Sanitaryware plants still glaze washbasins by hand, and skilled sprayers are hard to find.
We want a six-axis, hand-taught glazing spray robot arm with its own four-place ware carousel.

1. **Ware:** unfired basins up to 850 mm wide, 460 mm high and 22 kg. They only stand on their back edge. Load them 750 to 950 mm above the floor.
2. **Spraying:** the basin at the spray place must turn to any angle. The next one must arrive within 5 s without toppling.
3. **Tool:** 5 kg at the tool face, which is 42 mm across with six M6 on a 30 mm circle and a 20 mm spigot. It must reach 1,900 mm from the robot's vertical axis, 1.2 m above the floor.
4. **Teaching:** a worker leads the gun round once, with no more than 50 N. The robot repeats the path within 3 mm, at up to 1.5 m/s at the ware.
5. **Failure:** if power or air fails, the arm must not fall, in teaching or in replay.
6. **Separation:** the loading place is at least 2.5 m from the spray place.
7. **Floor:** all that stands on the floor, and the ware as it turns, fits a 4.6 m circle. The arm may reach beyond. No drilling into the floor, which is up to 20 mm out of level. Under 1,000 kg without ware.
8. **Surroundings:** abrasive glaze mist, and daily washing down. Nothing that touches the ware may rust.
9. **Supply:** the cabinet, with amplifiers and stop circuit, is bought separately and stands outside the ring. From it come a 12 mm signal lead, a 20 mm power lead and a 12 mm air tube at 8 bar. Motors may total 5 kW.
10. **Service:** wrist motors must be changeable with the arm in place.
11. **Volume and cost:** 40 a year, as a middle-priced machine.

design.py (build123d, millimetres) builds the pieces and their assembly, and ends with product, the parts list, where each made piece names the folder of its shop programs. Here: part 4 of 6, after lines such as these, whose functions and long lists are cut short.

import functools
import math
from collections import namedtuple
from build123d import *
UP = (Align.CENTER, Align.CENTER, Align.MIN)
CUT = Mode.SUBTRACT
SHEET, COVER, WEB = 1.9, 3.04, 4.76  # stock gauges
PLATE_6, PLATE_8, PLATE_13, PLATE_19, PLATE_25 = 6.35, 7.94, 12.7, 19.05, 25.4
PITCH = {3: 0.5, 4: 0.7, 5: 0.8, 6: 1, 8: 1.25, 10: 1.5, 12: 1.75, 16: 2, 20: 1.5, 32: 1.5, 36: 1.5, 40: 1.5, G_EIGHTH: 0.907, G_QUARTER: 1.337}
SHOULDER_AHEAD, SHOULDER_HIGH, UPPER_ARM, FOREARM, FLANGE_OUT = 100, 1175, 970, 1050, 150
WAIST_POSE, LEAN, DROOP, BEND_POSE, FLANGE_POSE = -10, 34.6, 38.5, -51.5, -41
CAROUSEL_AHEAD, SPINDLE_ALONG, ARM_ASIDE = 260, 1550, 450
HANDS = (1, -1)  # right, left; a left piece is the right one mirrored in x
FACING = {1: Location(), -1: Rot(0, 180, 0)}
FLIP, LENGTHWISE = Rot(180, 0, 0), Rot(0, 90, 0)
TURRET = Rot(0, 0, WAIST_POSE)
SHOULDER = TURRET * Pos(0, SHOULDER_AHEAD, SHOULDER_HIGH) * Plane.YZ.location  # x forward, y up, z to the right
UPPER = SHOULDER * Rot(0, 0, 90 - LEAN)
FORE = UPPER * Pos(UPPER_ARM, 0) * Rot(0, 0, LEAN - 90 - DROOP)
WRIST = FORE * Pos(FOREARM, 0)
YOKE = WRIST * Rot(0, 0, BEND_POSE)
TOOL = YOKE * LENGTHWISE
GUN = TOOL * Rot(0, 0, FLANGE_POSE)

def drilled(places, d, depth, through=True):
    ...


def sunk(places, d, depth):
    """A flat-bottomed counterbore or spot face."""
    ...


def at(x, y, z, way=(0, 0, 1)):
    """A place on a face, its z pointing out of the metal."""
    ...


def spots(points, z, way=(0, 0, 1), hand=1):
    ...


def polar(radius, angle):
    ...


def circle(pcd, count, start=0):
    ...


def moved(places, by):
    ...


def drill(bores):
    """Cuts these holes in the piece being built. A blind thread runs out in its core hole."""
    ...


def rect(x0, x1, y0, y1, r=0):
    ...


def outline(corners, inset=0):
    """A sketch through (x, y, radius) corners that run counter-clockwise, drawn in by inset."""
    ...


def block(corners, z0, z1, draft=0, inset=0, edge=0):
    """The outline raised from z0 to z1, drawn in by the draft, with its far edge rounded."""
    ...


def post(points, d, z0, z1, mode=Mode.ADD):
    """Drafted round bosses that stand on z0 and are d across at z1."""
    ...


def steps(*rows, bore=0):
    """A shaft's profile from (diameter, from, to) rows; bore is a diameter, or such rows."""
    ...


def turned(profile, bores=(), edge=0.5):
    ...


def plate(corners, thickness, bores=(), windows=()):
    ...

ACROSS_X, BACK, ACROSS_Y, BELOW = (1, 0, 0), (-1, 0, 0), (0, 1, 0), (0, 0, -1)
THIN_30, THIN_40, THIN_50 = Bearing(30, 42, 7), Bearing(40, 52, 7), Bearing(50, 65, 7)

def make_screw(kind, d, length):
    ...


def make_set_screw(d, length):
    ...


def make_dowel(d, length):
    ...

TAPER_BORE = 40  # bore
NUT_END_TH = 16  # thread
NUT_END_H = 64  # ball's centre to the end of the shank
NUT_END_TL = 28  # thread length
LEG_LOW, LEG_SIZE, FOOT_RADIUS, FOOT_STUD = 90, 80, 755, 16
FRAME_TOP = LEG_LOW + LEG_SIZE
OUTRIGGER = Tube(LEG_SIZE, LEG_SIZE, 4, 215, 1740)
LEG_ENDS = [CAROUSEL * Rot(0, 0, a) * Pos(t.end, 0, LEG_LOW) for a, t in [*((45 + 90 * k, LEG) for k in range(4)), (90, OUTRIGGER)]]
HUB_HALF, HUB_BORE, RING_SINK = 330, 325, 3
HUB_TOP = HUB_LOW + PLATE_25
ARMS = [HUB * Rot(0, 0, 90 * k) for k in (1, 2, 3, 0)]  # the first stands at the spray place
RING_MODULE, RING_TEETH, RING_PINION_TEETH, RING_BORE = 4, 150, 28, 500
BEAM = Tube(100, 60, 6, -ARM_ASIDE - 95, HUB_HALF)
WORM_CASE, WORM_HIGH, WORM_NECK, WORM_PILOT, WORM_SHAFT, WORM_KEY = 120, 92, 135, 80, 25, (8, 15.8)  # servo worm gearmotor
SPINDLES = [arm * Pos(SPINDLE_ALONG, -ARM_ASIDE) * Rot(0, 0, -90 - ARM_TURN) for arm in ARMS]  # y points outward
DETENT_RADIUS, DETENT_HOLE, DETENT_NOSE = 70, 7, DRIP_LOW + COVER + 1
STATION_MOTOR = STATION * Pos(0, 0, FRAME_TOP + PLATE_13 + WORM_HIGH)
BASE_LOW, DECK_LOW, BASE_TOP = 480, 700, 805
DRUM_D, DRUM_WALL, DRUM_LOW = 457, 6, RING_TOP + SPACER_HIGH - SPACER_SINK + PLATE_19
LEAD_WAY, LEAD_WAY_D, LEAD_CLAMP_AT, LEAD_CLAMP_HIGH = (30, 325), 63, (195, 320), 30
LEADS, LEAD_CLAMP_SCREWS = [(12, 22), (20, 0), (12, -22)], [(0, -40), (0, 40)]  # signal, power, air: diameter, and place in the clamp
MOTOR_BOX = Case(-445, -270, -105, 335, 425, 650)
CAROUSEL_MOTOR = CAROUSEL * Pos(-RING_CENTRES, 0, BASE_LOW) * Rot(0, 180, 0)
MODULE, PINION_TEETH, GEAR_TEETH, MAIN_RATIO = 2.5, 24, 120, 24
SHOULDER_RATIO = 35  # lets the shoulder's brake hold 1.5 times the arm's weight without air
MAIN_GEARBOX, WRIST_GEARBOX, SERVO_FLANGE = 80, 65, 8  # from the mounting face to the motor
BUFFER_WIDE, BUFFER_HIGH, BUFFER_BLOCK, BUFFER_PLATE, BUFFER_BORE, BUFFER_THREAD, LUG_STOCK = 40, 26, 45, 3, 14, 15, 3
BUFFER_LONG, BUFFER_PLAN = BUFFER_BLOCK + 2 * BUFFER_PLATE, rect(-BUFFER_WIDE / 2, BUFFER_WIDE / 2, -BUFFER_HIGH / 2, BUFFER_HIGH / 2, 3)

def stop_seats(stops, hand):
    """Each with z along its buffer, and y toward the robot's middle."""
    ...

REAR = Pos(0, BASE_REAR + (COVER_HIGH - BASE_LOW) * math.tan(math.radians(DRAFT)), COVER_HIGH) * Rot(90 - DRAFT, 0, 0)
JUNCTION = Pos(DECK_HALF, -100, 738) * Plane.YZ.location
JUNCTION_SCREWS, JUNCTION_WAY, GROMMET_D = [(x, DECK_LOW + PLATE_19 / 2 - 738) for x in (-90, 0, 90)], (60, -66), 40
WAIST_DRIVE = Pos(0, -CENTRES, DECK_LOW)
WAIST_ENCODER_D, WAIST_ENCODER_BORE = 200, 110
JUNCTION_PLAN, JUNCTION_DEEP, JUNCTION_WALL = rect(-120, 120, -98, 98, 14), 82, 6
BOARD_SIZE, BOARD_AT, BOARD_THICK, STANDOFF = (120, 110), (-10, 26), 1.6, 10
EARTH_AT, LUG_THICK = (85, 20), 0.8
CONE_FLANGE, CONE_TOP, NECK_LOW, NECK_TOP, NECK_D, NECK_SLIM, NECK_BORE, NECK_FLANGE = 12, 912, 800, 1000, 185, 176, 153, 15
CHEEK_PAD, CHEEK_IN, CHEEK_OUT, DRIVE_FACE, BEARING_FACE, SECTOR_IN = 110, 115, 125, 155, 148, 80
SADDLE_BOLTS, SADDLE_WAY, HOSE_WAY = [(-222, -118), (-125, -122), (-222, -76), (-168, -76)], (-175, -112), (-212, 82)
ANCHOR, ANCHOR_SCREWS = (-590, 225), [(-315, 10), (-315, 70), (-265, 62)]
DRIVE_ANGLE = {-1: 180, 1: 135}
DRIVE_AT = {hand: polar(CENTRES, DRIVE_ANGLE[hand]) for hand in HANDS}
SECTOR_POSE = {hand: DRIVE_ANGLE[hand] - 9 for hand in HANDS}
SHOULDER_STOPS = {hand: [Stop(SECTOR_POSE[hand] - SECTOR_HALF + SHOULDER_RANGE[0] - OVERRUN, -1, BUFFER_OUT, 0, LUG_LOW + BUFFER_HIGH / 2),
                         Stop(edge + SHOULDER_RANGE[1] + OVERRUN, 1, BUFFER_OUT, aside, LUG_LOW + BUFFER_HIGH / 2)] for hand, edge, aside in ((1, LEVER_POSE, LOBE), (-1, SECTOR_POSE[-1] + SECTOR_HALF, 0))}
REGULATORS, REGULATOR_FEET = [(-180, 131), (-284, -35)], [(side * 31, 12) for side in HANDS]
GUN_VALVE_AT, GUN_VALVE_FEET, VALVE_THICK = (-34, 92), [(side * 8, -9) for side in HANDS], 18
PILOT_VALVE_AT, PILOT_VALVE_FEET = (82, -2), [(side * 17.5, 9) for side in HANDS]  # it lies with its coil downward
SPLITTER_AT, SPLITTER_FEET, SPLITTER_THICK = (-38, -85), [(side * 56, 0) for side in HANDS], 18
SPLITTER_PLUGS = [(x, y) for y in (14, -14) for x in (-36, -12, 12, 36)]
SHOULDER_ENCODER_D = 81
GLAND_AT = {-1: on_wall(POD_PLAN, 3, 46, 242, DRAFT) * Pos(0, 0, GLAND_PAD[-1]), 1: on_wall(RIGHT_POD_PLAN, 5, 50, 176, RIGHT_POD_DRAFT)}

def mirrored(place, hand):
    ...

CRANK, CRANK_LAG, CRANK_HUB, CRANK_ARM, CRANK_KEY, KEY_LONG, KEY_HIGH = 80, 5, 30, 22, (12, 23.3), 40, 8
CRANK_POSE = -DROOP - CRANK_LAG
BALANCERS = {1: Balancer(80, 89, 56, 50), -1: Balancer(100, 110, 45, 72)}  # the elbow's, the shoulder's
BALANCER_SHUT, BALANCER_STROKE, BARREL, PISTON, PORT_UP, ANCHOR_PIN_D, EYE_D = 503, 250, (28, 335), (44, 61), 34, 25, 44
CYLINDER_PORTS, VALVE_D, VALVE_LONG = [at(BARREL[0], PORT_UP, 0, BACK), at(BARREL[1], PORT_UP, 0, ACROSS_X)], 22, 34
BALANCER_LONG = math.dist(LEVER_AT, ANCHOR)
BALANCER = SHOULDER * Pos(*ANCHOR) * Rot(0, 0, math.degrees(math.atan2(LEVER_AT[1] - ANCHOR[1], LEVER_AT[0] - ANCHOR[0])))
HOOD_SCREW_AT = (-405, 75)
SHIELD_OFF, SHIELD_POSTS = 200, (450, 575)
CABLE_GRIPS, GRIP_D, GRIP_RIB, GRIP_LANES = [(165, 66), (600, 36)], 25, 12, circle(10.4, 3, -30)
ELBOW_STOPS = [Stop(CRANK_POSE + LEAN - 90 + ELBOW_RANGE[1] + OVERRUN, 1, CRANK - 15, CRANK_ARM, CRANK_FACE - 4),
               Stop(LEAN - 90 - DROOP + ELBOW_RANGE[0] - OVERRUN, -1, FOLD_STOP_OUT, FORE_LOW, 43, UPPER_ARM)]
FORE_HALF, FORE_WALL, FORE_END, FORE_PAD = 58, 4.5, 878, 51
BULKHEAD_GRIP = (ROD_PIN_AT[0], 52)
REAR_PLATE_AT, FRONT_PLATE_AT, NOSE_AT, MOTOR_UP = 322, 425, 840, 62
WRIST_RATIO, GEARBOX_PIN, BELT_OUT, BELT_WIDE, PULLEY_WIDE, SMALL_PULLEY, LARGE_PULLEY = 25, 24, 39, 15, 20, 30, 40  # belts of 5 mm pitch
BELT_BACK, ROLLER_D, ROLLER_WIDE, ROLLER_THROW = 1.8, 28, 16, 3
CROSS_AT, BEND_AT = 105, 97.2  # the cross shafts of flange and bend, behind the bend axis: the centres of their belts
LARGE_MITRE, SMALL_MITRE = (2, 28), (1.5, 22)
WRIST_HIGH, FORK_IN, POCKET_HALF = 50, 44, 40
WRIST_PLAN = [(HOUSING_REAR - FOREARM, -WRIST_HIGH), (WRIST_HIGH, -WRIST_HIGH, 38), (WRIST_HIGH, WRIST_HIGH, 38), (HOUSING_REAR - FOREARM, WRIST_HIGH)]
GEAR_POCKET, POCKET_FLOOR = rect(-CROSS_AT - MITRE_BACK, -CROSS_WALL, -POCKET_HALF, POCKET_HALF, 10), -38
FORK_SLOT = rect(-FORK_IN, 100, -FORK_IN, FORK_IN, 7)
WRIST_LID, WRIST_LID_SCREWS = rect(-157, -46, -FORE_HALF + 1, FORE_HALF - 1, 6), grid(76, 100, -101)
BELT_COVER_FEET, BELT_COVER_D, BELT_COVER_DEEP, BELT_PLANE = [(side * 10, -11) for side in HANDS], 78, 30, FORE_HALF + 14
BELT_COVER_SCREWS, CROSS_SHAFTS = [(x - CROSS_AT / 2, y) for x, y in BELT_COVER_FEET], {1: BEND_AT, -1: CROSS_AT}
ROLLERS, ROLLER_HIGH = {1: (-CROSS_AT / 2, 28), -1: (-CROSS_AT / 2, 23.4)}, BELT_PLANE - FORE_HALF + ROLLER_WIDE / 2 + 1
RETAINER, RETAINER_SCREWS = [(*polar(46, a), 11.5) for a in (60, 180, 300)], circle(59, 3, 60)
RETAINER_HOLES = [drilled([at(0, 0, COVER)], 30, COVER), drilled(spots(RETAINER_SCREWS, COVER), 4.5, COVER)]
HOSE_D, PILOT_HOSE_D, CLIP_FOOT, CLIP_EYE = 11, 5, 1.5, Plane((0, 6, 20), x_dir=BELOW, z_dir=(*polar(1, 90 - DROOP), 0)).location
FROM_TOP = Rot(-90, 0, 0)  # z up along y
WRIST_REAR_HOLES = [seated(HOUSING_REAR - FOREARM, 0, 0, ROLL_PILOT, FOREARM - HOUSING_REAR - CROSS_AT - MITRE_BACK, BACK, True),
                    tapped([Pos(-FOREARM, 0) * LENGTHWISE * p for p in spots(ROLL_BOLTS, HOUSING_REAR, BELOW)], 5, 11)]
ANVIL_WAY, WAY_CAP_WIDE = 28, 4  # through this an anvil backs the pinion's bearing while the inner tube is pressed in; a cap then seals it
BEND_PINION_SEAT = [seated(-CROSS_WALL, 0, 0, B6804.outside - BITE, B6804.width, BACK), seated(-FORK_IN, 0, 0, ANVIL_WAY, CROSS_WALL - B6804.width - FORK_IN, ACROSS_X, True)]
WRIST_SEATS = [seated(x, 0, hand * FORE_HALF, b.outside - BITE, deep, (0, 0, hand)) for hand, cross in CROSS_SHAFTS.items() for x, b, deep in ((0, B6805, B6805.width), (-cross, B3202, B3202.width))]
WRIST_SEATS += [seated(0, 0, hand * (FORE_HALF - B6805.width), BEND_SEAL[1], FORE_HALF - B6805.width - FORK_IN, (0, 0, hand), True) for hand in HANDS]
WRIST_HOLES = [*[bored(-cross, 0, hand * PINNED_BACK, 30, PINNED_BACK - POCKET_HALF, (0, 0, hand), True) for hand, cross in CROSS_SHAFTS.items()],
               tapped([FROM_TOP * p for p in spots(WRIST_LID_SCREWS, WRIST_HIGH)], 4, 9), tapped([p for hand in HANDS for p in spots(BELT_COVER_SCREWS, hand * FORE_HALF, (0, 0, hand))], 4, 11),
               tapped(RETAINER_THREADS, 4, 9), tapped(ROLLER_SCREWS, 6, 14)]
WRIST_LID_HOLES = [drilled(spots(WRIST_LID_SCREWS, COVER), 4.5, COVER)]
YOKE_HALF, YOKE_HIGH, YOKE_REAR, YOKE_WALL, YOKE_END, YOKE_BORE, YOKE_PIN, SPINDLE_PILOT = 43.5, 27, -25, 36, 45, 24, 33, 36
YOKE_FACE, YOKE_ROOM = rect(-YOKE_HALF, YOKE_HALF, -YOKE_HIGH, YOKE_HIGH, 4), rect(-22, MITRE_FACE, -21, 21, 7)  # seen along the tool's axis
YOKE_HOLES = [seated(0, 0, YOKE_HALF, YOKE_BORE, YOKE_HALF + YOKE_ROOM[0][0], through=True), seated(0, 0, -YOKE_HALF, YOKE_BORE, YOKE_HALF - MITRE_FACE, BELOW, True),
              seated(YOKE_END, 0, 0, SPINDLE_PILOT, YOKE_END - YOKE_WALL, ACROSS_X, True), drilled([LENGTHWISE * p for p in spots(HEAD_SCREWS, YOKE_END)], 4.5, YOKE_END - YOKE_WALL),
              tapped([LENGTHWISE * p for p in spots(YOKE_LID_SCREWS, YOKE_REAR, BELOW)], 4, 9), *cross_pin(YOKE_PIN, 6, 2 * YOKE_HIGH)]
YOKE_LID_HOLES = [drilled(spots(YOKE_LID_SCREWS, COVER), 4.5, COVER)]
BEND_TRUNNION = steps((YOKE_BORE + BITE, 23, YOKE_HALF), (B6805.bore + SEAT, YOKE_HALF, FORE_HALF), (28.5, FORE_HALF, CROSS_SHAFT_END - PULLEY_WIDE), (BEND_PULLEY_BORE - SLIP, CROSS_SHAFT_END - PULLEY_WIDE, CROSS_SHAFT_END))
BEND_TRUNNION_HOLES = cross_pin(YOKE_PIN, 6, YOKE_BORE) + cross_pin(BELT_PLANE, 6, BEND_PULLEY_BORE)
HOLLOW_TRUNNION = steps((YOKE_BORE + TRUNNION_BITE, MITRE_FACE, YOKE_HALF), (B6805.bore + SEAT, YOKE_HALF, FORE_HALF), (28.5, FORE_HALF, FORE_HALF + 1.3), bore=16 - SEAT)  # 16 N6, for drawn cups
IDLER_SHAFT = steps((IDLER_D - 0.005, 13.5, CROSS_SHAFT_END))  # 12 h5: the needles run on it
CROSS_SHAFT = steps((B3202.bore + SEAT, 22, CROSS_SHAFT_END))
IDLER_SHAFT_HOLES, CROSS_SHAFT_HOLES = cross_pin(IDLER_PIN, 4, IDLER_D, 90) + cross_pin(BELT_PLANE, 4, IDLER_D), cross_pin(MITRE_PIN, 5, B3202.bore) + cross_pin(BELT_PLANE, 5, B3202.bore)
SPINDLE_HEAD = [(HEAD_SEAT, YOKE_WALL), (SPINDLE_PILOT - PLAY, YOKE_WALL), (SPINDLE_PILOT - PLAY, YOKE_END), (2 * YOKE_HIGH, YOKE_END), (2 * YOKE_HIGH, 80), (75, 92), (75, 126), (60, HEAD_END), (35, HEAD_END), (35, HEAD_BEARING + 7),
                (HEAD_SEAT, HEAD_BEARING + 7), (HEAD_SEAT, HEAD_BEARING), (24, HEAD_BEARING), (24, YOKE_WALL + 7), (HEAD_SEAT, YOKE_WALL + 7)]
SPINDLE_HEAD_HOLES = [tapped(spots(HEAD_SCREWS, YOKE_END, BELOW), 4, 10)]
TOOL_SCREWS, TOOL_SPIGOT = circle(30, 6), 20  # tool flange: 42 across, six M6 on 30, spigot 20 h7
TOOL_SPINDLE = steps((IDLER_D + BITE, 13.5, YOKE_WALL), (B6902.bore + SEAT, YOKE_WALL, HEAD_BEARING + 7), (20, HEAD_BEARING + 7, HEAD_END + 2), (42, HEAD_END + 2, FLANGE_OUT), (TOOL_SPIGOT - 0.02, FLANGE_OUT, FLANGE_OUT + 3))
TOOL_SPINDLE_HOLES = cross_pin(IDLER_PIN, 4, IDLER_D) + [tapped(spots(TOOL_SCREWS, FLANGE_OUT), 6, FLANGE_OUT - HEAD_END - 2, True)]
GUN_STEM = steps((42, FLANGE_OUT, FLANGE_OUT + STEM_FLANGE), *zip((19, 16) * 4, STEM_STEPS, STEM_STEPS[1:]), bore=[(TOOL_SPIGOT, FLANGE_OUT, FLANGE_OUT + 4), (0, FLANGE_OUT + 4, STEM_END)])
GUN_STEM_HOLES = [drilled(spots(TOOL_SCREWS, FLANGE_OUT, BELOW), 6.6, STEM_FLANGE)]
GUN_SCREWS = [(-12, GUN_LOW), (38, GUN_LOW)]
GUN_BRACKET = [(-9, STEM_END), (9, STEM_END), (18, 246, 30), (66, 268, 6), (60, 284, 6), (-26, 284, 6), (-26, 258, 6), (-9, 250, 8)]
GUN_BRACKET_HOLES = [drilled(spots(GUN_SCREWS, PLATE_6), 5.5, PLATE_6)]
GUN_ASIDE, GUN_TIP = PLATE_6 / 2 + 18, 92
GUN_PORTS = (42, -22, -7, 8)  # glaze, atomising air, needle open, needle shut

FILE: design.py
def make_wrist_housing():
    with BuildPart() as housing:
        extrude(outline(WRIST_PLAN), amount=FORE_HALF, both=True)
        add(FROM_TOP * block(GEAR_POCKET, POCKET_FLOOR, WRIST_HIGH), mode=CUT)
        add(FROM_TOP * block(FORK_SLOT, -WRIST_HIGH, WRIST_HIGH), mode=CUT)
        drill(WRIST_REAR_HOLES + BEND_PINION_SEAT + WRIST_SEATS + WRIST_HOLES)
    return housing.part


def make_sealing_cap():
    """Drawn free, its closed face on z = 0."""
    return turned(steps((ANVIL_WAY + 0.2, -WAY_CAP_WIDE, 0), bore=[(ANVIL_WAY - 3, -WAY_CAP_WIDE, -1.5), (0, -1.5, 0)]), edge=0.4)


def make_wrist_lid():
    return plate(WRIST_LID, COVER, WRIST_LID_HOLES)


def make_bearing_retainer():
    return plate(RETAINER, COVER, RETAINER_HOLES)


def make_roller_eccentric():
    """About the roller's axis; a spanner turns it about its screw, on +x, by the flats of its foot."""
    with BuildPart() as pin:
        with BuildSketch():
            RegularPolygon(9.5, 6, major_radius=False)
        extrude(amount=ROLLER_HIGH - ROLLER_WIDE - 1.5)
        Cylinder(8.5, ROLLER_HIGH, align=UP)
        drill([drilled([at(ROLLER_THROW, 0, ROLLER_HIGH)], 6.4, ROLLER_HIGH)])
    return pin.part


def make_tension_roller():
    return turned(steps((ROLLER_D, ROLLER_HIGH - ROLLER_WIDE - 1, ROLLER_HIGH - 1), bore=17.05))


def make_belt_cover():
    with BuildPart() as cover:
        for wall, edge, mode in ((0, 6, Mode.ADD), (3, 2, CUT)):
            with BuildPart(mode=mode) as shape:
                with BuildSketch() as plan:
                    SlotCenterToCenter(CROSS_AT, BELT_COVER_D - 2 * wall)
                    with Locations((0, ROLLERS[1][1] - 9)):  # over the roller
                        Circle(30 - wall)
                    fillet(plan.vertices().filter_by_position(Axis.X, -30, 30).filter_by_position(Axis.Y, 0, 50), 12 + wall)
                extrude(amount=BELT_COVER_DEEP - wall)
                fillet(shape.faces().sort_by(Axis.Z)[-1].edges(), edge)
        with Locations(*BELT_COVER_FEET):
            Cylinder(6.5, BELT_COVER_DEEP, align=UP)
        drill([drilled(spots(BELT_COVER_FEET, BELT_COVER_DEEP), 4.5, BELT_COVER_DEEP)])
    return cover.part


def make_hose_clip():
    """Its foot lies under the left belt cover's screws."""
    with BuildPart() as clip:
        add(block(rect(-17, 17, -18, 12, 4), 0, CLIP_FOOT))
        post([(0, CLIP_EYE.position.Y)], 7, 0, CLIP_EYE.position.Z)
        with Locations(CLIP_EYE):
            Cylinder(HOSE_D + 3, 8)
            Cylinder(HOSE_D + 0.5, 8, mode=CUT)
        drill([drilled(spots(BELT_COVER_FEET, CLIP_FOOT), 4.5, CLIP_FOOT)])
    return clip.part


def make_hose_tie():
    return turned(steps((2 * HOSE_D + 2, -8, 8), bore=2 * HOSE_D - 1), edge=0)


def make_yoke():
    with BuildPart() as yoke:
        add(LENGTHWISE * block(YOKE_FACE, YOKE_REAR, YOKE_END))
        add(LENGTHWISE * block(YOKE_ROOM, YOKE_REAR, YOKE_WALL), mode=CUT)
        drill(YOKE_HOLES)
    return yoke.part


def make_yoke_lid():
    return plate(YOKE_FACE, COVER, YOKE_LID_HOLES)


def make_bend_trunnion():
    return turned(BEND_TRUNNION, BEND_TRUNNION_HOLES)


def make_hollow_trunnion():
    return turned(HOLLOW_TRUNNION)


def make_idler_shaft():
    return turned(IDLER_SHAFT, IDLER_SHAFT_HOLES)


def make_cross_shaft():
    return turned(CROSS_SHAFT, CROSS_SHAFT_HOLES)


def make_spindle_head():
    return turned(SPINDLE_HEAD, SPINDLE_HEAD_HOLES)


def make_tool_spindle():
    return turned(TOOL_SPINDLE, TOOL_SPINDLE_HOLES)


def make_gun_stem():
    return turned(GUN_STEM, GUN_STEM_HOLES)


def make_gun_bracket():
    return plate(GUN_BRACKET, PLATE_6, GUN_BRACKET_HOLES)


def make_spray_gun():
    """Automatic glaze gun, spraying along +y; its hoses come from +z."""
    with BuildPart() as gun:
        add(block(rect(-18, 18, -30, 52, 4), -16, 16, edge=2))
        add(FROM_TOP * turned([(0, -58), (20, -58), (20, -46), (12, -46), (12, -40), (28, -40), (28, 52), (34, 52), (34, 66), (24, 70), (10, 84), (4, GUN_TIP), (0, GUN_TIP)]))
        with Locations(*[(0, y, 16) for y in GUN_PORTS]):
            Cylinder(6.5, 18, align=UP)
        drill([sunk([at(-18, y, 0, (-1, 0, 0)) for y, _ in GUN_SCREWS], 5, 9)])
    return gun.part


# ---------------------------------------------------------------- where things stand
HERE = Location()
SIDES = {hand: SHOULDER * FACING[hand] for hand in HANDS}
DRIVES = [WAIST_DRIVE, *[SIDES[hand] * Pos(hand * DRIVE_AT[hand][0], DRIVE_AT[hand][1], DRIVE_FACE) * FLIP for hand in (-1, 1)]]  # waist, shoulder, elbow
HOUSINGS = [drive * Rot(0, 0, turn) for drive, turn in zip(DRIVES, (90, DRIVE_ANGLE[-1], 180 - DRIVE_ANGLE[1]))]  # each flat toward its gear
HALF_TOOTH = 180 / PINION_TEETH
PINIONS = [drive * Rot(0, 0, turn) for drive, turn in zip(DRIVES, (90 + HALF_TOOTH - (90 + WAIST_POSE) * GEAR_TEETH / PINION_TEETH, HALF_TOOTH, HALF_TOOTH))]
CAROUSEL_OUTPUT = CAROUSEL_MOTOR * Rot(0, 0, 180 / RING_PINION_TEETH)
DRIVE_HEAD, LEAD_CLAMP = STATION_MOTOR * Pos(0, 0, WORM_NECK + 2), Pos(*LEAD_CLAMP_AT, BASE_LOW)
BOX_FRONT = Plane.YZ.offset(MOTOR_BOX.x0).location
OUTRIGGER_PLACE = LEG_ENDS[4] * Pos(-OUTRIGGER.end, 0, LEG_SIZE / 2)
BOOMS = [arm * Pos(0, -ARM_ASIDE) for arm in ARMS]
DETENTS = [boom * Pos(SPINDLE_ALONG, -DETENT_RADIUS) for boom in BOOMS]
BEAMS = [arm * Pos(HUB_HALF + BEAM.w / 2, 0, HUB_TOP - BEAM.h / 2) * Rot(0, 0, 90) for arm in ARMS]
GLANDS = {hand: SIDES[hand] * mirrored(GLAND_AT[hand], hand) for hand in HANDS}
SADDLE = TURRET * Pos(0, 0, NECK_TOP)
GUN_VALVE, SPLITTER = (SIDES[-1] * Pos(-x, y, CHEEK_OUT) for x, y in (GUN_VALVE_AT, SPLITTER_AT))
PILOT_VALVE = SIDES[-1] * Pos(-PILOT_VALVE_AT[0], PILOT_VALVE_AT[1], CHEEK_OUT) * Rot(0, 0, -90)
FELTS = [SIDES[hand] * Rot(0, 0, 90 + hand * (DRIVE_ANGLE[hand] - 90)) * Pos(0, 0, SECTOR_IN - SHEET / 2) for hand in HANDS]
EARTH = JUNCTION * Pos(*EARTH_AT, JUNCTION_WALL + STANDOFF) * Rot(0, 0, -90)
WAIST_ENCODER, SHOULDER_ENCODERS = TURRET * Pos(0, 0, DECK_LOW - 1) * FLIP, {hand: SIDES[hand] * Pos(0, 0, BEARING_FACE + 1) for hand in HANDS}
SHOULDER_SECTOR, ELBOW_SECTOR = (SHOULDER * Rot(0, 0, SECTOR_POSE[hand]) for hand in (-1, 1))
CYLINDERS = {hand: BALANCER * Pos(0, 0, hand * b.aside) for hand, b in BALANCERS.items()}
LEVERS = {hand: CYLINDERS[hand] * Pos(BALANCER_LONG, 0) for hand in HANDS}
CRANK_PLACE = SHOULDER * Rot(0, 0, CRANK_POSE + 180)
ROD = SHOULDER * Pos(*polar(CRANK, CRANK_POSE)) * Rot(0, 0, 90 - LEAN)
ROD_ENDS = [ROD, ROD * Pos(UPPER_ARM, 0) * Rot(0, 0, 180)]
ELBOW, SHIELD = UPPER * Pos(UPPER_ARM, 0), UPPER * Pos(0, -SHIELD_OFF) * FROM_TOP
GRIPS = [frame * Pos(*grip) * LENGTHWISE for frame, grip in zip((UPPER, UPPER, FORE), [*CABLE_GRIPS, BULKHEAD_GRIP])]
ALONG = FORE * LENGTHWISE  # z runs down the forearm
REAR_PLATE, FRONT_PLATE = ALONG * Pos(0, 0, REAR_PLATE_AT), FORE * Pos(FRONT_PLATE_AT, 0) * Rot(0, -90, 0)
WRIST_DRIVES = [FRONT_PLATE * Pos(0, MOTOR_UP), REAR_PLATE, REAR_PLATE * Pos(0, MOTOR_UP)]  # roll, bend, flange


def mitre_at(frame, axis, mate, size, mate_turn=None):
    """A mitre gear with a tooth toward its mate's axis or, given that mate's turn, in mesh with it."""
    turn = 0 if mate_turn is None else (360 / size[1] - mate_turn) % (360 / size[1]) - 180 / size[1]
    return frame * Plane((0, 0, 0), x_dir=mate, z_dir=axis).location * Rot(0, 0, turn)


CROSS, BEND_CROSS = WRIST * Pos(-CROSS_AT, 0), WRIST * Pos(-BEND_AT, 0)
BEND_PINION, BEND_WHEEL = mitre_at(BEND_CROSS, ACROSS_X, (0, 0, 1), LARGE_MITRE), mitre_at(BEND_CROSS, (0, 0, 1), ACROSS_X, LARGE_MITRE, 0)
FLANGE_PINION, CROSS_WHEEL = mitre_at(CROSS, BACK, BELOW, LARGE_MITRE), mitre_at(CROSS, BELOW, BACK, LARGE_MITRE, 0)
IDLER = mitre_at(YOKE, BELOW, ACROSS_X, SMALL_MITRE, FLANGE_POSE)
INNER_AXIS = BEND_PINION * Pos(0, 0, BEND_AT - FOREARM)
WRIST_OUTPUTS = [WRIST_DRIVES[0], INNER_AXIS * Pos(0, 0, REAR_PLATE_AT), WRIST_DRIVES[2]]
GUN_PLATE = GUN * Plane.YZ.offset(-PLATE_6 / 2).location
BELT_COVERS = [WRIST * Pos(-CROSS_AT / 2, 0) * FACING[hand] * Pos(0, 0, FORE_HALF) for hand in HANDS]
HOSE_CLIP = BELT_COVERS[1] * Pos(0, 0, BELT_COVER_DEEP)
TENSIONERS = [WRIST * Pos(*ROLLERS[hand]) * FACING[hand] * Pos(0, 0, FORE_HALF) for hand in HANDS]
HOSE_RUN = [("frame", (-228, 1330, 2400)), ("frame", (-212, 1330, 2030)), ("forearm", (-152, 1380, 1650)), ("forearm", (-143, 1400, 1565)), ("wrist", (TURRET.inverse() * HOSE_CLIP * CLIP_EYE).position),
            ("wrist", (-166, 1430, 1165)), ("wrist", (-166, 1470, 985)), ("wrist", (-88, 1485, 890))]  # the middle of the gun's four hoses
HOSE_TIES = (1, 2, 3, 5, 6)
PIN_WAY, EYE = Rot(90, 0, 0), Plane((0, 0, 0), x_dir=(0, -1, 0), z_dir=BACK).location  # EYE turns a rod end's bore to z, its shank to +x

# ---------------------------------------------------------------- list of pieces
S235, C45, CRMO, STAINLESS, IRON = "mild steel S235", "steel C45", "alloy steel 42CrMo4", "stainless steel 304", "cast iron"
HARD_STAINLESS, ACETAL = "stainless steel 420", "acetal (POM)"
CAST_ALU, ALU, ALU_SHEET = "aluminium A356", "aluminium 6061-T6", "aluminium 5052-H32"
BLACK, DARK, SILVER, PALE, BRIGHT, STEEL = "#1b1d1f paint", "#34383a paint", "#a4a8aa paint", "#c2c6bf paint", "stainless steel", "steel"
PIECES, COPIES = {}, {}


def enter(name, shape, entry, bodies):
    """Lists a piece, and gives its copies; bodies holds their places, by the body that carries them."""
    PIECES[name] = entry
    COPIES[name] = [(body.replace("_", " "), place) for body, places in bodies.items() for place in (places if isinstance(places, list) else [places])]
    return [place * shape for _, place in COPIES[name]]


def made(name, shape, material, finish, words=None, **bodies):
    return enter(name, shape, {"folder": name.lower().replace(" ", "_"), "material": material, "finish": finish, **(words or {})}, bodies)


def bought(name, shape, sold_as, grams=None, finish=STEEL, words=None, **bodies):
    return enter(name, shape, {"bought": sold_as, "finish": finish, **({"grams": grams} if grams else {}), **(words or {})}, bodies)


def screws(name, d, length, kind="ISO4762", **bodies):
    return bought(name, make_screw(kind, d, length), f"{kind} M{d}x{length}", finish="blackened steel" if kind == "ISO4762" else BRIGHT, **bodies)

def set_screws(name, d, length, **bodies):
    return bought(name, make_set_screw(d, length), f"ISO4026 M{d}x{length}", finish="blackened steel", **bodies)


def dowels(name, d, length, **bodies):
    return bought(name, make_dowel(d, length), f"ISO2338 {d}x{length}", **bodies)


def on(frame, places):
    return [frame * place for place in places]


def each(frames, places):
    return [frame * place for frame in frames for place in places]


def lift(frame, *heights):
    return [frame * Pos(0, 0, z) for z in heights]


def both(frame, points, z, way=(0, 0, 1)):
    """These points on the right and on the left half."""
    return [frame * FACING[hand] * place for hand in HANDS for place in spots(points[hand] if isinstance(points, dict) else points, z, way, hand)]


def left(points, z):
    return on(SIDES[-1], spots(points, z, hand=-1))


def pair(frame, z):
    return [frame * FACING[hand] * Pos(0, 0, z) for hand in HANDS]


def cross_shafts(place):
    return {"bend_shaft": BEND_WHEEL * place, "cross_shaft": CROSS_WHEEL * place}


def buffers(z=0):
    return {"turret": [SIDES[hand] * seat for hand in HANDS for seat in moved(stop_seats(SHOULDER_STOPS[hand], hand), z)],
            "upper_arm": [UPPER * FACING[hand] * seat for hand in HANDS for seat in moved(stop_seats(ELBOW_STOPS, hand), z)]}


def hood_mounts(z):
    return {"turret": both(SHOULDER, [ANCHOR, HOOD_SCREW_AT], z)}


def roller_from_cross_shaft(hand):
    return ROLLERS[hand][0] + CROSS_SHAFTS[hand], ROLLERS[hand][1]


def spindles(*places, only=range(4)):
    return {f"spindle_{k + 1}": on(SPINDLES[k], places) for k in only}


def main_axes(kind, z=0):
    return {f"{axis}_{kind}": pinion * Pos(0, 0, z) for axis, pinion in zip(("waist", "shoulder", "elbow"), PINIONS)}


def main_drives(*places):
    return {"frame": on(DRIVES[0], places), "turret": each(DRIVES[1:], places)}


def wrist_rotors(*which):
    return {("roll_rotor", "bend_rotor", "flange_rotor")[k]: WRIST_DRIVES[k] * Pos(0, 0, -WRIST_GEARBOX) for k in which}


def motor_pulleys(place):
    return {"roll_pulley": WRIST_OUTPUTS[0] * place, "flange_pulley": WRIST_OUTPUTS[2] * place}


def threads(places, d, depth, male=False):
    return [{"male": male, "d": d, "pitch": PITCH[d], "from": point(place), "to": point(place, 0, 0, -depth)} for place in places]


def point(frame, x=0, y=0, z=0):
    return [round(v, 3) for v in (frame * Pos(x, y, z)).position]


def heading(frame, x=0, y=0, z=1):
    return [round(v, 6) for v in ((frame * Pos(x, y, z)).position - frame.position).normalized()]


def male(d, depth, z=0):
    return {"threads": threads([Pos(0, 0, z)], d, depth, True)}


def motor_threads(s, length):
    return threads(spots(circle(s.pcd, 4, 45), -length, BELOW), s.screw, 9.5)


RUBBER, PLASTIC, CLIP = {"material": "rubber NBR"}, {"material": "HDPE"}, {"material": "spring steel"}
RING_210 = "bolted crossed roller bearing 210 x 380 x 40, static 281 kN"
RING_115 = "bolted crossed roller bearing 115 x 240 x 28, static 135 kN"
TAPER_32008 = "taper roller bearing 32008, 40 x 68 x 19"
SHOULDER_BEARING = "sealed spherical roller bearing BS2-2208-2RS, 40 x 80 x 28, static 90 kN"
CROSS_BEARING = "double-row angular contact ball bearing 3202-2RS, 15 x 35 x 15.9, static 6.8 kN"
ELBOW_BEARING, OUTBOARD_BEARING = "ball bearing 6305-2RS, 25 x 62 x 17, static 11.6 kN", "ball bearing 6906-2RS, 30 x 47 x 9, static 5 kN"
THIN = {b: f"thin section bearing {b.bore} x {b.outside} x {b.width}, radial" for b in (THIN_30, THIN_40, THIN_50)}
WORM_MOTOR = "servo worm gearmotor 400 W, 60:1, 45 N m, with multi-turn absolute encoder"
MOTOR = {watts: f"AC servo motor {watts} W, 3000 rpm, with multi-turn absolute encoder and 24 V brake of {brake} N m" for watts, brake in ((200, 1.3), (400, 1.3), (750, 3.8))}
MAIN_BOX, SHOULDER_BOX, WRIST_BOX = f"planetary gearbox size 90, {MAIN_RATIO}:1", f"planetary gearbox size 90, {SHOULDER_RATIO}:1", f"planetary gearbox size 60, {WRIST_RATIO}:1"
CLUTCH = "spring-applied tooth clutch, released by 24 V, 200 N m, with free-running hub and a switch that is closed while it is engaged"
BUFFER = f"stop buffer {BUFFER_WIDE} x {BUFFER_HIGH} x {BUFFER_LONG}, polyurethane 95 Shore A between two steel plates, for M8"
TENSIONER = f"belt tension roller {ROLLER_D} x {ROLLER_WIDE}, sealed, on an eccentric of {ROLLER_THROW} mm throw, for M6"
PLUNGER = "ball plunger M16 x 24, slot, stainless, 50 to 110 N"
ENCODER = {d: f"absolute magnetic ring encoder, 18 bit, ring {d} for a {bore} shaft, with its reader" for d, bore in ((WAIST_ENCODER_D, WAIST_ENCODER_BORE), (SHOULDER_ENCODER_D, TAPER_BORE))}
CYLINDER = {hand: f"low-friction round air cylinder, bore {b.bore}, stroke {BALANCER_STROKE}, 10 bar, with extended rod and a rear eye for a {ANCHOR_PIN_D} mm pin" for hand, b in BALANCERS.items()}
PORT_THREAD, ROD_THREAD = {"threads": threads(CYLINDER_PORTS, 16, 10)}, male(NUT_END_TH, NUT_END_TL, BALANCER_SHUT - NUT_END_H + NUT_END_TL)
MALE_END, FEMALE_END = "rod end M16, male, right-hand, bore 16, heat-treated alloy steel, 42 kN, load-tested", "female rod end M16, right-hand, bore 16, 28.5 kN"
SPRING_PIN = "slotted spring pin ISO 8752 {} x {}, heavy duty"
PULLEY = "timing pulley 5MGT, {} teeth, 15 mm belt, bore {}"
BELT = "timing belt 5MGT, high torque, 15 wide, endless, {} long, {} teeth"
MITRE = "mitre gear module {}, {} teeth, case-hardened and lapped, bore {}"
SEAL = "rotary shaft seal {} x {} x {}, type A, nbr"

# ---------------------------------------------------------------- words for the order of assembly, joins and cables
ABOVE = (0, 0, 1)


def copies(name, k=0, lots=1):
    """The k-th of so many equal lots of a piece's copies, as (name, place)."""
    rows = [(f"{name}-{n + 1}", place) for n, (_, place) in enumerate(COPIES[name])]
    return rows[k * len(rows) // lots:(k + 1) * len(rows) // lots]


def fit(names, way=ABOVE, travel=150, lot=(0, 1), frame=None, **words):
    """Steps that bring a piece, or the parts of a unit, in along a way that lies in its own frame."""
    by_way = {}
    for unit in zip(*[copies(name, *lot) for name in names.split(" + ")]):
        key = tuple(heading(frame or unit[0][1], *way)), " + " in names and unit[0][0]
        by_way.setdefault(key, []).extend(name for name, _ in unit)
    return [{"put": put, "from": list(key[0]), "travel": travel, **words} for key, put in by_way.items()]


def singly(name, way=ABOVE, travel=150, lot=(0, 1), frame=None):
    return [{"put": [copy], "from": heading(frame or place, *way), "travel": travel} for copy, place in copies(name, *lot)]


def group(name, frame, way, travel, *parts, **words):
    """What is built aside and then brought in as one."""
    return [{"group": name, "steps": sum(parts, [])}, {"put": ["@" + name], **({"from": heading(frame, *way), "travel": travel} if way else {}), **words}]


def path(frame, *moves):
    return [[round(a - b, 3) for a, b in zip(point(frame, *move), point(frame))] for move in moves]


def joined(how, first, second, lots=1):
    """Joins each copy of the first piece to its share of the second's."""
    return [[a, b, how] for k in range(lots) for a, _ in copies(first, k, lots) for b, _ in copies(second, k, lots)]


def hinge(name, on_body, moves, frame, axis=ABOVE, travel=None, **words):
    return {"name": name, "type": "hinge", "on": on_body, "moves": moves, "at": point(frame), "axis": heading(frame, *axis), **({"range": list(travel)} if travel else {}), **words}


def couple(follows, drive, ratio, follower, driver, **words):
    return {"follows": follows, "drive": drive, **({"ratio": ratio} if ratio else {}), "between": [follower, driver], **words}


def servo(joint, motor, shaft, rated, peak, speed, **words):
    return {"joint": joint, "by": [motor, shaft], "rated": rated, "peak": peak, "speed": speed, "brake": True, **words}


def carousel_arm(k):
    lot, cap = (k, 4), lambda n: (2 * k + n, 8)
    return group(f"arm {k + 1}", HERE, ABOVE, 500,
                 fit("Arm plate", lot=lot), fit("Arm foot", lot=lot), fit("Arm cap", lot=cap(0)), fit("Arm riser", ACROSS_X, lot=lot), fit("Arm boom", ACROSS_X, lot=lot), fit("Arm reach", ACROSS_X, lot=lot), fit("Arm cap", lot=cap(1)),
                 fit("Arm nose", ACROSS_X, lot=lot), fit("Spindle sleeve", lot=lot), fit("Detent lug", (0, -1, 0), lot=lot), fit("Nose plug", lot=lot), fit("Detent plunger + Detent ball", BELOW, lot=lot),
                 fit("Spindle outer ring + Spindle inner ring", BELOW, lot=cap(0)), fit("Spindle outer ring + Spindle inner ring", lot=cap(1)),
                 group(f"holder {k + 1}", HERE, ABOVE, 200, fit("Ware spindle", lot=lot), fit("Slinger", BELOW, lot=lot), fit("Wheel web", lot=lot), fit("Wheel rim", lot=lot), fit("Holder comb", ACROSS_Y, lot=lot), fit("Holder slat", lot=lot)),
                 group(f"dog {k + 1}", HERE, BELOW, 100, fit("Drive dog", lot=lot), fit("Drip disc", lot=lot), fit("Drip disc screw", lot=lot)), fit("Dog pin", BELOW, lot=lot))


def main_drive(k):
    lot = (k, 3)
    gearbox = fit("Shoulder gearbox + Shoulder gearbox output + Shoulder gearbox input") if k == 1 else fit("Main gearbox + Main gearbox output + Main gearbox input", lot=(k // 2, 2))
    return fit("Pinion housing", BELOW, lot=lot) + group(f"main drive {k + 1}", DRIVES[k], BELOW, 300,
                 gearbox, fit("Clutch field + Clutch rotor + Clutch armature", lot=lot), fit("Drive pinion", lot=lot), fit("Outboard outer ring + Outboard inner ring", lot=lot)
                 ) + fit("Main drive screw", lot=lot) + fit("Main motor + Main motor shaft", BELOW, lot=lot) + fit("Main motor screw", travel=200, lot=lot) + fit("Grease nipple", travel=20, lot=lot)


def wrist_drive(k):
    lot, belted = (k, 3), (k // 2, 2)
    pulley = group(f"motor pulley {k // 2 + 1}", WRIST_DRIVES[k], ABOVE, 60, fit("Motor pulley", lot=belted), fit("Pulley outer ring + Pulley inner ring", BELOW, lot=belted))
    ahead = fit("Wrist gearbox screw") if k == 1 else fit("Pulley housing", lot=belted) + fit("Pulley housing screw", lot=belted) + pulley + fit("Pulley pin", BELOW, lot=belted)
    return group(f"wrist drive {k + 1}", WRIST_DRIVES[k], BELOW, 150, fit("Wrist gearbox + Wrist gearbox output + Wrist gearbox input", lot=lot),
                 fit("Wrist motor + Wrist motor shaft", BELOW, lot=(k - 1, 2)) if k else fit("Roll motor + Roll motor shaft", BELOW), fit("Wrist motor screw", travel=200, lot=lot)) + ahead


def sector_steps(axis, k, way):
    return group(f"{axis.lower()} sector", SHOULDER, way, 150, fit(f"{axis} sector"), fit(f"{axis} disc", (0, 0, -way[2])), fit(f"{axis} lever sleeve", BELOW), fit("Lever ball + Piston rod end", (0, 0, -way[2]), lot=(k, 2), frame=SHOULDER),
                 fit(f"{axis} lever screw")) + fit(f"{axis} sector screw")


def buffer_steps(k):
    return fit("Buffer core + Buffer + Buffer cap", ACROSS_Y, lot=(k, 4)) + fit("Buffer screw", travel=70, lot=(k, 4))


def steered(name, frame, *moves, lot=(0, 1)):
    return [{"put": [copy], "path": path(frame, *moves)} for copy, _ in copies(name, *lot)]


def wrist_steps():
    # Each belt goes on slack: round its flanged driver first, then sideways onto the plain pulley
    head = group("spindle head", TOOL, ABOVE, 60, fit("Spindle head"), fit("Tool outer ring + Tool inner ring", BELOW, lot=(0, 2)), fit("Tool outer ring + Tool inner ring", lot=(1, 2)), fit("Tool seal"),
                 fit("Tool spindle", travel=200), fit("Tool mitre", BELOW), fit("Small mitre pin", lot=(1, 2)))
    yoke = group("yoke", WRIST, ACROSS_X, 200, fit("Yoke"), head, fit("Spindle head screw"), fit("Idler mitre", BACK, frame=YOKE))
    # Each trunnion gets its bearing on the bench, and a cup presses on both rings. The anvil backs the yoke through the empty left seat, and then by the right trunnion's end
    trunnion = group("bend trunnion", WRIST, ABOVE, 100, fit("Bend trunnion"), fit("Bend outer ring + Bend inner ring", BELOW, lot=(0, 2)))
    hollow_trunnion = group("hollow trunnion", IDLER, ABOVE, 100, fit("Hollow trunnion"), fit("Idler needle bearing", BELOW, lot=(0, 2)), fit("Idler needle bearing", lot=(1, 2)),
                            fit("Bend outer ring + Bend inner ring", BELOW, lot=(1, 2)))
    roll_shaft = group("roll shaft", ALONG, BELOW, 150, fit("Roll shaft"), fit("Middle outer ring + Middle inner ring", BELOW), fit("Outer tube", BELOW), fit("Outer bush", BELOW))
    middle_tube = group("middle tube", ALONG, BELOW, 650, fit("Middle tube"), fit("Middle bush", BELOW, lot=(0, 2)), fit("Middle bush", lot=(1, 2)))
    nose = group("nose", ALONG, BELOW, 650, fit("Nose block"), fit("Roll outer ring + Roll inner ring", BELOW, lot=(0, 2)), fit("Roll outer ring + Roll inner ring", lot=(1, 2)), fit("Roll seal"))
    front = group("front plate", ALONG, BELOW, 350, fit("Front motor plate"), fit("Tube outer ring + Tube inner ring"), wrist_drive(0))
    rear = group("rear plate", ALONG, BELOW, 150, fit("Rear motor plate"), wrist_drive(1), wrist_drive(2))
    return sum([fit("Wrist housing"), fit("Pinion outer ring + Pinion inner ring", BELOW), fit("Cross outer ring + Cross inner ring"), steered("Cross wheel", WRIST, (0, 0, -3), (0, 120, 0), lot=(0, 2)),
                steered("Bend pinion", WRIST, (-0.5, 0, -9), (0, 120, 0)), steered("Cross wheel", WRIST, (-3.5, 0, 2.5), (0, 120, 0), lot=(1, 2)), fit("Cross shaft"), fit("Cross pin", BELOW),
                fit("Flange pinion"), roll_shaft, fit("Roll shaft screw"), middle_tube, fit("Inner tube", BELOW, 750), fit("Bend pin"), fit("Sealing cap"),
                yoke, fit("Bend seal", lot=(0, 2)), trunnion, fit("Trunnion pin", BELOW, lot=(0, 2)), fit("Bend seal", lot=(1, 2)), hollow_trunnion,
                steered("Thrust washer", YOKE, (-38, 0, 0), (0, 120, 0)), fit("Idler shaft"), fit("Small mitre pin", BELOW, lot=(0, 2)), steered("Yoke lid", YOKE, (-1, 0, 0), (0, 120, 0)), steered("Yoke lid screw", WRIST, (*polar(-12, BEND_POSE), 0), (0, 120, 0)),
                fit("Bearing retainer", lot=(0, 2)), fit("Bearing retainer", BELOW, lot=(1, 2)), fit("Retainer screw"),
                fit("Cross pulley"), fit("Cross pulley pin", travel=45), fit("Idler pulley"), fit("Idler pulley pin", travel=45), fit("Bend pulley"), fit("Trunnion pin", BELOW, lot=(1, 2)),
                fit("Flange belt", BELOW), fit("Bend belt"), fit("Roller eccentric + Tension roller"), fit("Roller screw"), fit("Belt cover"), fit("Hose clip"), fit("Belt cover screw"), fit("Wrist lid"), fit("Wrist lid screw"),
                nose, fit("Roll circlip", BELOW, 600), front, fit("Outer pulley"), fit("Tube belt", lot=(0, 2)), fit("Middle pulley", BELOW), fit("Tube belt", BELOW, lot=(1, 2)), rear, fit("Coupling pin", BELOW)], [])


def arm_steps():
    one, two = (0, 2), (1, 2)
    rod = group("push rod", ROD, ACROSS_X, 100, fit("Push rod"), fit("Rod tip", BELOW), fit("Rod nut", BELOW), fit("Push rod end + Push rod ball"))
    linkage = group("linkage", FORE, BELOW, 150, fit("Crank"), rod, fit("Link spacer", (0, -1, 0), frame=ROD), fit("Link pin"), fit("Link pin screw", travel=30))
    shell = group("right forearm", FORE, ABOVE, 150, fit("Right forearm"), fit("Pad dowel", BELOW), fit("Shell dowel", BELOW), fit("Elbow outer ring + Elbow inner ring", BELOW, lot=one), fit("Elbow sleeve", BELOW),
                  fit("Rod pin", BELOW), fit("Rod pin washer", lot=one), fit("Rod pin screw", lot=one), fit("Cable grip", ACROSS_X, lot=(2, 3)))
    lid = group("left forearm", FORE, BELOW, 150, fit("Left forearm"), fit("Elbow outer ring + Elbow inner ring", BELOW, lot=two))
    forearm = group("forearm", UPPER, BELOW, 250, wrist_steps(), shell, fit("Forearm screw", lot=one), fit("Forearm hatch"), fit("Hatch screw"), fit("Elbow spacer", lot=one))
    half = lambda name, lot: group(name.lower(), UPPER, BELOW, 200, fit(name), fit("Crank cup + Crank cone", lot=lot), fit("Crank seal", BELOW, lot=lot), fit("Hub seal") * (lot == one), buffer_steps(2 + lot[0]))
    return sum([fit("Crank shaft"), sector_steps("Elbow", 0, ABOVE), half("Right upper arm", one), fit("Shim", BELOW, lot=(0, 4)), fit("Seal sleeve", BELOW, lot=one), fit("Crank key", ACROSS_X, 40), fit("Fin dowel", BELOW, frame=UPPER),
                *[fit("Cable grip", ACROSS_X, lot=(k, 3)) for k in range(2)], forearm, linkage, lid, fit("Forearm screw", lot=two), fit("Shell screw"), fit("Rod pin washer", lot=two), fit("Rod pin screw", lot=two),
                fit("Elbow spacer", lot=two), fit("Seal sleeve", lot=two), fit("Shim", lot=(1, 4)), half("Left upper arm", two),
                fit("Fin screw"), fit("Root screw"), fit("Elbow pin", BELOW, 250), fit("Elbow washer"), fit("Elbow screw"), fit("Shoulder trunnion"), sector_steps("Shoulder", 1, BELOW),
                fit("Shim", lot=two), fit("Shoulder outer ring + Shoulder inner ring"), fit("Inspection cap"), fit("Cap screw"), fit("Splash shield", BACK, 700), fit("Shield screw")], [])


def order_of_assembly():
    one, two = (0, 2), (1, 2)
    cheek_group = lambda k, side: group(f"{side.lower()} cheek", SIDES[HANDS[k]], ABOVE, 150, fit(f"{side} cheek"), buffer_steps(k),
                                        fit(f"{side} gear case", BELOW), fit("Gear case screw", lot=(k, 2)), fit("Felt strip", BELOW, lot=(k, 2))) + fit("Cheek screw", lot=(k, 2))
    return sum([
        fit("Centre plate"), fit("Floor leg", BELOW), fit("Outrigger", BELOW), fit("Foot plate", BELOW), fit("Drive plate"), fit("Way grommet"), fit("Leg plug"), fit("Levelling foot", BELOW, 200), fit("Foot nut"), fit("Spacer ring", lot=one),
        group("hub", HERE, ABOVE, 150, fit("Hub plate"), singly("Hub beam"), fit("Hub pad"), fit("Beam plug"), fit("Carousel outer ring + Carousel inner ring"), fit("Hub screw"), fit("Ring gear dowel"), fit("Ring gear"), fit("Ring gear screw")),
        fit("Frame screw", travel=100), fit("Worm gearmotor + Worm output shaft", lot=two), fit("Station screw"),
        group("drive box", HERE, ABOVE, 450, fit("Drive box"), fit("Drive box side", BELOW, lot=one), fit("Drive box side", lot=two)), fit("Drive box screw"), fit("Drive hub"), fit("Key screw", travel=80, lot=two), fit("Drive head"), fit("Head pin"),
        *[carousel_arm(k) for k in range(4)], fit("Arm washer", travel=30), fit("Arm screw"), fit("Spacer ring", BELOW, lot=two),
        group("pedestal", HERE, ABOVE, 250, fit("Pedestal floor"), fit("Pedestal drum"), fit("Guard lid"), fit("Guard skirt", BELOW), fit("Pedestal plate"), fit("Box lug", ACROSS_Y), fit("Worm gearmotor + Worm output shaft", BELOW, 200, one), fit("Gearmotor screw"), fit("Carousel pinion", BELOW), fit("Key screw", travel=60, lot=one)),
        fit("Pedestal screw", travel=250), fit("Lead grommet"), fit("Lead clamp"), fit("Lead clamp screw"), fit("Base", travel=300), fit("Anchor screw", travel=250), fit("Bonding screw"),
        group("deck", HERE, ABOVE, 350, fit("Deck"), fit("Stop block"), fit("Stop pad"), fit("Stop pad screw", travel=40), fit("Waist outer ring + Waist inner ring"), fit("Waist bearing screw"),
              group("waist gear", HERE, ABOVE, 150, fit("Waist gear"), fit("Stop dog", BELOW), fit("Stop dog screw")), fit("Waist hub"), fit("Waist encoder ring + Waist encoder reader"), fit("Encoder screw", travel=60, lot=(0, 3)), fit("Reader screw", lot=(0, 3)), main_drive(0)),
        fit("Base top"), fit("Deck screw"), fit("Ledge screw"), fit("Lug screw"), fit("Cone"), fit("Cone screw"), group("neck", HERE, ABOVE, 200, fit("Neck"), fit("V-ring", BELOW, 200)), fit("Neck screw", travel=300),
        steered("Rear cover", REAR, (0, 0, 20), (0, 400, 0)), fit("Rear cover screw"), fit("Hose grommet", lot=(0, 3)), fit("Hose grommet", lot=(1, 3)), fit("Air receiver"), fit("Receiver screw"), fit("Dump valve", travel=40), fit("Receiver gauge"),
        fit("Saddle"), fit("Saddle screw"), fit("Cheek dowel"), cheek_group(0, "Right"),
        group("arm", HERE, None, 0, arm_steps(), path=path(SHOULDER, (0, 0, -35), (0, 8, 0), (0, 0, -60), (0, 900, 0))), fit("Tie bar", BELOW), fit("Tie bar screw", lot=one), cheek_group(1, "Left"), fit("Tie bar screw", lot=two),
        group("balancers", BALANCER, BACK, 400, fit("Anchor pin"), fit("Elbow cylinder + Elbow piston"), fit("Shoulder cylinder + Shoulder piston", BELOW), fit("Blocking valve"), fit("Anchor sleeve"), fit("Anchor plate", lot=one), fit("Anchor plate", BELOW, lot=two)),
        fit("Anchor washer"), fit("Anchor plate screw"), fit("Shoulder encoder ring + Shoulder encoder reader"), *[fit("Encoder screw", travel=30, lot=(k, 3)) + fit("Reader screw", lot=(k, 3)) for k in (1, 2)], main_drive(1), main_drive(2),
        fit("Cheek grommet"), fit("Regulator"), fit("Regulator screw"), fit("Gun valve"), fit("Gun valve screw"), fit("Pilot valve"), fit("Pilot valve screw"), fit("Splitter"), fit("Splitter screw"),
        fit("Lid pillar"), fit("Right pod", travel=300), fit("Left pod", travel=300), fit("Pod screw"), fit("Side lid"), fit("Side lid screw"),
        fit("Balancer hood", BACK, 600), fit("Hood grommet"), fit("Hood sleeve"), fit("Hood washer"), fit("Hood screw"), fit("Holder sensor"), fit("Sensor screw"),
        group("connector box", JUNCTION, ABOVE, 150, fit("Connector box"), fit("Signal socket"), fit("Power socket"), fit("Air inlet"), fit("Sensor gland")), fit("Connector box screw"), fit("Grommet"), fit("Hose grommet", lot=(2, 3)), fit("Conduit gland"), fit("Clutch board"), fit("Board screw"),
        fit("Earth lug"), fit("Earth screw"), fit("Connector lid"), fit("Connector lid screw"),
        group("motor box", HERE, ABOVE, 250, fit("Motor box"), fit("Motor box front", BELOW), fit("Motor box back"), fit("Conduit grommet")), fit("Motor box screw"),
        group("gun holder", GUN, ABOVE, 60, fit("Gun stem"), fit("Gun bracket", ACROSS_Y)), [{"put": [copy], "path": path(GUN, (0, 0, 20), (math.copysign(80, x), 0, 0))} for (copy, _), (x, _) in zip(copies("Tool screw"), TOOL_SCREWS)], fit("Spray gun", ACROSS_X), fit("Gun screw"),
        [{"put": [copy], "in_place": "tied"} for copy, _ in copies("Hose tie")], fit("Washbasin", travel=100)], [])


def list_of_joins():
    welds = [("Floor leg", "Centre plate", 1), ("Outrigger", "Centre plate", 1), ("Drive plate", "Outrigger", 1), ("Hub beam", "Hub plate", 1), ("Hub pad", "Hub beam", 4), ("Pedestal drum", "Pedestal floor", 1), ("Pedestal drum", "Pedestal plate", 1),
             ("Motor box front", "Motor box", 1), ("Motor box back", "Motor box", 1), ("Drive box side", "Drive box", 1), ("Arm foot", "Arm plate", 4), ("Arm riser", "Arm foot", 4), ("Arm boom", "Arm riser", 4), ("Arm reach", "Arm boom", 4), ("Spindle sleeve", "Arm nose", 4), ("Detent lug", "Arm nose", 4),
             ("Wheel web", "Ware spindle", 4), ("Wheel rim", "Wheel web", 4), ("Holder comb", "Ware spindle", 4), ("Holder slat", "Holder comb", 4), ("Slinger", "Ware spindle", 4), ("Gun bracket", "Gun stem", 1),
             ("Box lug", "Pedestal plate", 1), ("Guard lid", "Pedestal drum", 1), ("Guard skirt", "Guard lid", 1), ("Stop block", "Deck", 1), ("Rod tip", "Push rod", 1)]
    presses = [("Beam plug", "Hub beam", 4), ("Nose plug", "Arm nose", 4), ("Spindle outer ring", "Spindle sleeve", 4), ("Spindle inner ring", "Ware spindle", 4), ("Dog pin", "Drive dog", 4), ("V-ring", "Neck", 1),
               ("Hood grommet", "Balancer hood", 1), ("Hood grommet", "Hood sleeve", 4), ("Pulley pin", "Motor pulley", 2), ("Cross pulley pin", "Cross pulley", 2), ("Idler pulley pin", "Idler pulley", 1), ("Pulley inner ring", "Motor pulley", 2),
               ("Ring gear dowel", "Hub plate", 1), ("Head pin", "Drive head", 1), ("Cheek dowel", "Saddle", 1), ("Outboard outer ring", "Pinion housing", 3), ("Outboard inner ring", "Clutch armature", 3), ("Crank", "Crank shaft", 1),
               ("Hub seal", "Right upper arm", 1), ("Pad dowel", "Right forearm", 1), ("Shell dowel", "Right forearm", 1), ("Bend seal", "Wrist housing", 1), ("Sealing cap", "Wrist housing", 1), ("Trunnion pin", "Bend trunnion", 1),
               ("Way grommet", "Outrigger", 1), ("Cheek grommet", "Left cheek", 1), ("Lead grommet", "Pedestal plate", 1),
               ("Outer bush", "Outer tube", 1), ("Middle bush", "Middle tube", 1), ("Tube outer ring", "Front motor plate", 1), ("Tube inner ring", "Outer tube", 1), ("Roll outer ring", "Nose block", 1),
               ("Roll inner ring", "Roll shaft", 1), ("Roll seal", "Nose block", 1), ("Middle outer ring", "Roll shaft", 1), ("Middle inner ring", "Middle tube", 1), ("Cross pin", "Cross wheel", 2),
               ("Cross outer ring", "Wrist housing", 1), ("Cross inner ring", "Cross shaft", 2), ("Bend pin", "Bend pinion", 1), ("Pinion outer ring", "Wrist housing", 1), ("Pinion inner ring", "Inner tube", 1), ("Bend outer ring", "Wrist housing", 1),
               ("Bend trunnion", "Yoke", 1), ("Hollow trunnion", "Yoke", 1), ("Idler needle bearing", "Hollow trunnion", 1), ("Tool outer ring", "Spindle head", 1), ("Tool inner ring", "Tool spindle", 1), ("Tool seal", "Spindle head", 1)]
    bonds = [("Outer pulley", "Outer tube", 1), ("Middle pulley", "Middle tube", 1), ("Outer tube", "Roll shaft", 1), ("Flange pinion", "Middle tube", 1)]  # retaining compound, under 2 MPa at peak torque
    legs, journals = [name for name, _ in copies("Floor leg") + copies("Outrigger")], ("Crank shaft-1", "Shoulder trunnion-1")
    halves = ("Right upper arm-1", "Left upper arm-1")
    one_to_one = [("Leg plug", legs, "press"), ("Foot plate", legs, "weld"), ("Arm cap", [f"Arm {part}-{k + 1}" for k in range(4) for part in ("foot", "reach")], "weld"), ("Arm nose", [f"Arm cap-{2 * k + 2}" for k in range(4)], "weld"),
                  ("Hub beam", [f"Hub beam-{(k + 1) % 4 + 1}" for k in range(4)], "weld"), ("Hub pad", [f"Hub beam-{(k - 1) % 4 + 1}" for k in range(4)], "weld"),
                  ("Conduit grommet", ["Motor box-1"], "press"), ("Pinion housing", ("Deck-1", "Left cheek-1", "Right cheek-1"), "press"),
                  ("Shoulder outer ring", ("Right cheek-1", "Left cheek-1"), "glue"),  # medium-strength retaining compound, with activator, in the bare seat; the seat's floor takes the thrust
                  ("Shoulder inner ring", journals, "press"), ("Crank cup", halves, "press"), ("Crank seal", halves, "press"), ("Crank cone", ["Crank shaft-1"] * 2, "press"),
                  ("Fin dowel", ["Right upper arm-1"] * 2, "press"), ("Elbow outer ring", ("Right forearm-1", "Left forearm-1"), "press"),
                  ("Bend inner ring", ("Bend trunnion-1", "Hollow trunnion-1"), "press"), ("Grommet", ["Connector box-1"], "press"), ("Hose grommet", ("Rear cover-1", "Rear cover-1", "Connector box-1"), "press"),
                  ("Clutch rotor", ("Main gearbox output-1", "Shoulder gearbox output-1", "Main gearbox output-2"), "press"),
                  ("Small mitre pin", ("Idler mitre-1", "Tool mitre-1"), "press"), ("Roll circlip", ["Roll shaft-1"], "snap"), ("Felt strip", ("Right gear case-1", "Left gear case-1"), "glue"),
                  ("Cable grip", ("Right upper arm-1", "Right upper arm-1", "Right forearm-1"), "press"), ("Coupling pin", ["Wrist gearbox output-2"], "press")]
    return ([join for how, rows in (("weld", welds), ("press", presses), ("glue", bonds)) for row in rows for join in joined(how, *row)]
            + [[copy, other, how] for name, others, how in one_to_one for (copy, _), other in zip(copies(name), others)]
            + [[f"Washbasin-{n + 1}", slat, "rests"] for n, k in enumerate((0, 3)) for slat, _ in copies("Holder slat", k, 4)])


def cable(d, finish, *legs):
    """Each leg is a body, a frame, and the points in that frame that the cable passes."""
    rows = [(body, Vector(point(frame, *p))) for body, frame, *points in legs for p in points]
    ways = [((rows[min(k + 1, len(rows) - 1)][1] - p).normalized() if k + 1 < len(rows) else Vector()) + ((p - rows[k - 1][1]).normalized() if k else Vector()) for k, (_, p) in enumerate(rows)]
    return {"d": d, "finish": finish, "through": [[body, [round(v, 1) for v in p], [round(v, 3) for v in way.normalized()]] for (body, p), way in zip(rows, ways)]}


def into_base(lane, *start):
    """From the connector box through the grommet, in one of eleven lanes."""
    u, v = polar(12.3, 40 * lane) if lane < 9 else polar(3.7, 180 * lane)
    x, y = JUNCTION_WAY[0] + u, JUNCTION_WAY[1] + v
    return "frame", JUNCTION, *start, (x, y, 20), (x, y, -26)


def up_the_waist(lane, first_leg):
    u, v = polar(22, 40 * lane)
    return [first_leg, ("frame", HERE, (110, -40 + v, 625 + u / 2), (u, v, 665), (u, v, DECK_LOW)), ("turret", TURRET, (u, v, NECK_TOP + 5))]


def into_left_pod(lane, first_leg):
    u, v = polar(9, 90 * lane)
    x, y = SADDLE_WAY[0] + u, SADDLE_WAY[1] + v
    return [*up_the_waist(lane, first_leg), ("turret", SHOULDER, (x + 20, y, -45), (x, y, -86), (x, y, -135))]


def supply_lead(k, finish, socket, mouth):
    """From the floor, through the carousel's bearing and the pedestal, to its socket."""
    (d, aside), (x, y) = LEADS[k], LEAD_WAY
    y, out = y + 0.8 * aside, JUNCTION.position.X + 58 + aside
    return cable(d, finish, ("frame", HERE, (x + 330 - aside, y + 660, d / 2), (x + 120 - aside, y + 220, d / 2), (x + 15, y + 10, 70), (x, y - 35, FRAME_TOP), (x, y - 35, DRUM_LOW), (x, y, BASE_LOW - 30), (x, y, BASE_LOW + 5), (x + 60, y, BASE_LOW + 65)),
                 ("frame", LEAD_CLAMP, (-20, aside, LEAD_CLAMP_HIGH / 2), (20, aside, LEAD_CLAMP_HIGH / 2)), ("frame", HERE, (out, 230, BASE_LOW + 15), (out, 40 - 3 * aside, BASE_LOW + 15)), ("frame", JUNCTION * socket, (0, 0, mouth + 40), (0, 0, mouth)))


def from_splitter(k):
    return "turret", SPLITTER, *[(*SPLITTER_PLUGS[k], SPLITTER_THICK + z) for z in (22, 34)]


def out_of_pod(lane):
    """Through the left cheek, to the room between the cheeks."""
    u, v = polar(7.3, 90 * lane) if lane < 4 else polar(10.9, 90 * lane + 45)
    return "turret", SHOULDER, *[(HOSE_WAY[0] + u, HOSE_WAY[1] + v, z) for z in (-145, -110)]


def balancer_hoses(k):
    """From a regulator to the valve at its cylinder's rod end, and between the two barrels to that in its cap; the pilot's tube goes to one and on to the other."""
    hand, body, groove = HANDS[k], ("right", "left")[k] + " cylinder", (17, 3)[k]
    z, (x, y), lanes, front, rear = hand * BALANCERS[hand].aside, REGULATORS[k], ((0, 1), (3, 2))[k], BARREL[1] + VALVE_LONG, BARREL[0] - VALVE_LONG
    loop = lambda n: [(x - 24, y + 12 * n, -203), (x - 46, y - 8 + 12 * n, -212 - 8 * n), (x - 36, y - 40, -188)] if k == 0 else [(x + 12 - 14 * n, y + 24, -196), (x + 26 - 14 * n, y + 66, -198), (x + 58 - 10 * n, y + 104, -184)]
    ways = ([(BARREL[1] + 28, 80, z - 28), (BARREL[1] + 14, 60, z - 3), (BARREL[1] + 13, PORT_UP + VALVE_D / 2, z)],
            [(BARREL[1] + 25, 56, groove - 12), (BARREL[1] - 30, 47, groove), (34, 47, groove), (14, PORT_UP + 8, z - hand * 30), (14, PORT_UP, z - hand * VALVE_D / 2)])
    from_valve = ("turret", PILOT_VALVE, (6 * k - 3, 13.5, 9), (6 * k - 3, 22, 20)), ("turret", SHOULDER, (46 + 6 * k, 50, -158), (10, 84 + 5 * k, -174), (-70, 64 + 5 * k, -184), (-125, 64 + 5 * k, -184), (-170, 74 + 5 * k, -176))
    return [*[cable(10, "blue plastic", ("turret", SHOULDER, *loop(n)), out_of_pod(lanes[n]), (body, BALANCER, *way)) for n, way in enumerate(ways)],
            cable(4, "white plastic", *from_valve, out_of_pod(6 + k), (body, BALANCER, (front + 28, PORT_UP + 18, z - 22), (front + 14, PORT_UP, z - 3), (front, PORT_UP, z - 3))),
            cable(4, "white plastic", (body, BALANCER, (front, PORT_UP, z + 3), (front + 14, PORT_UP - 2, z - hand * 8), (front + 6, PORT_UP, z - hand * 26), (BARREL[1] - 20, 36, groove + 3), (20, 36, groove + 3),
                                       (rear - 10, PORT_UP, z - hand * 28), (rear - 16, PORT_UP, z - hand * 10), (rear, PORT_UP, z)))]
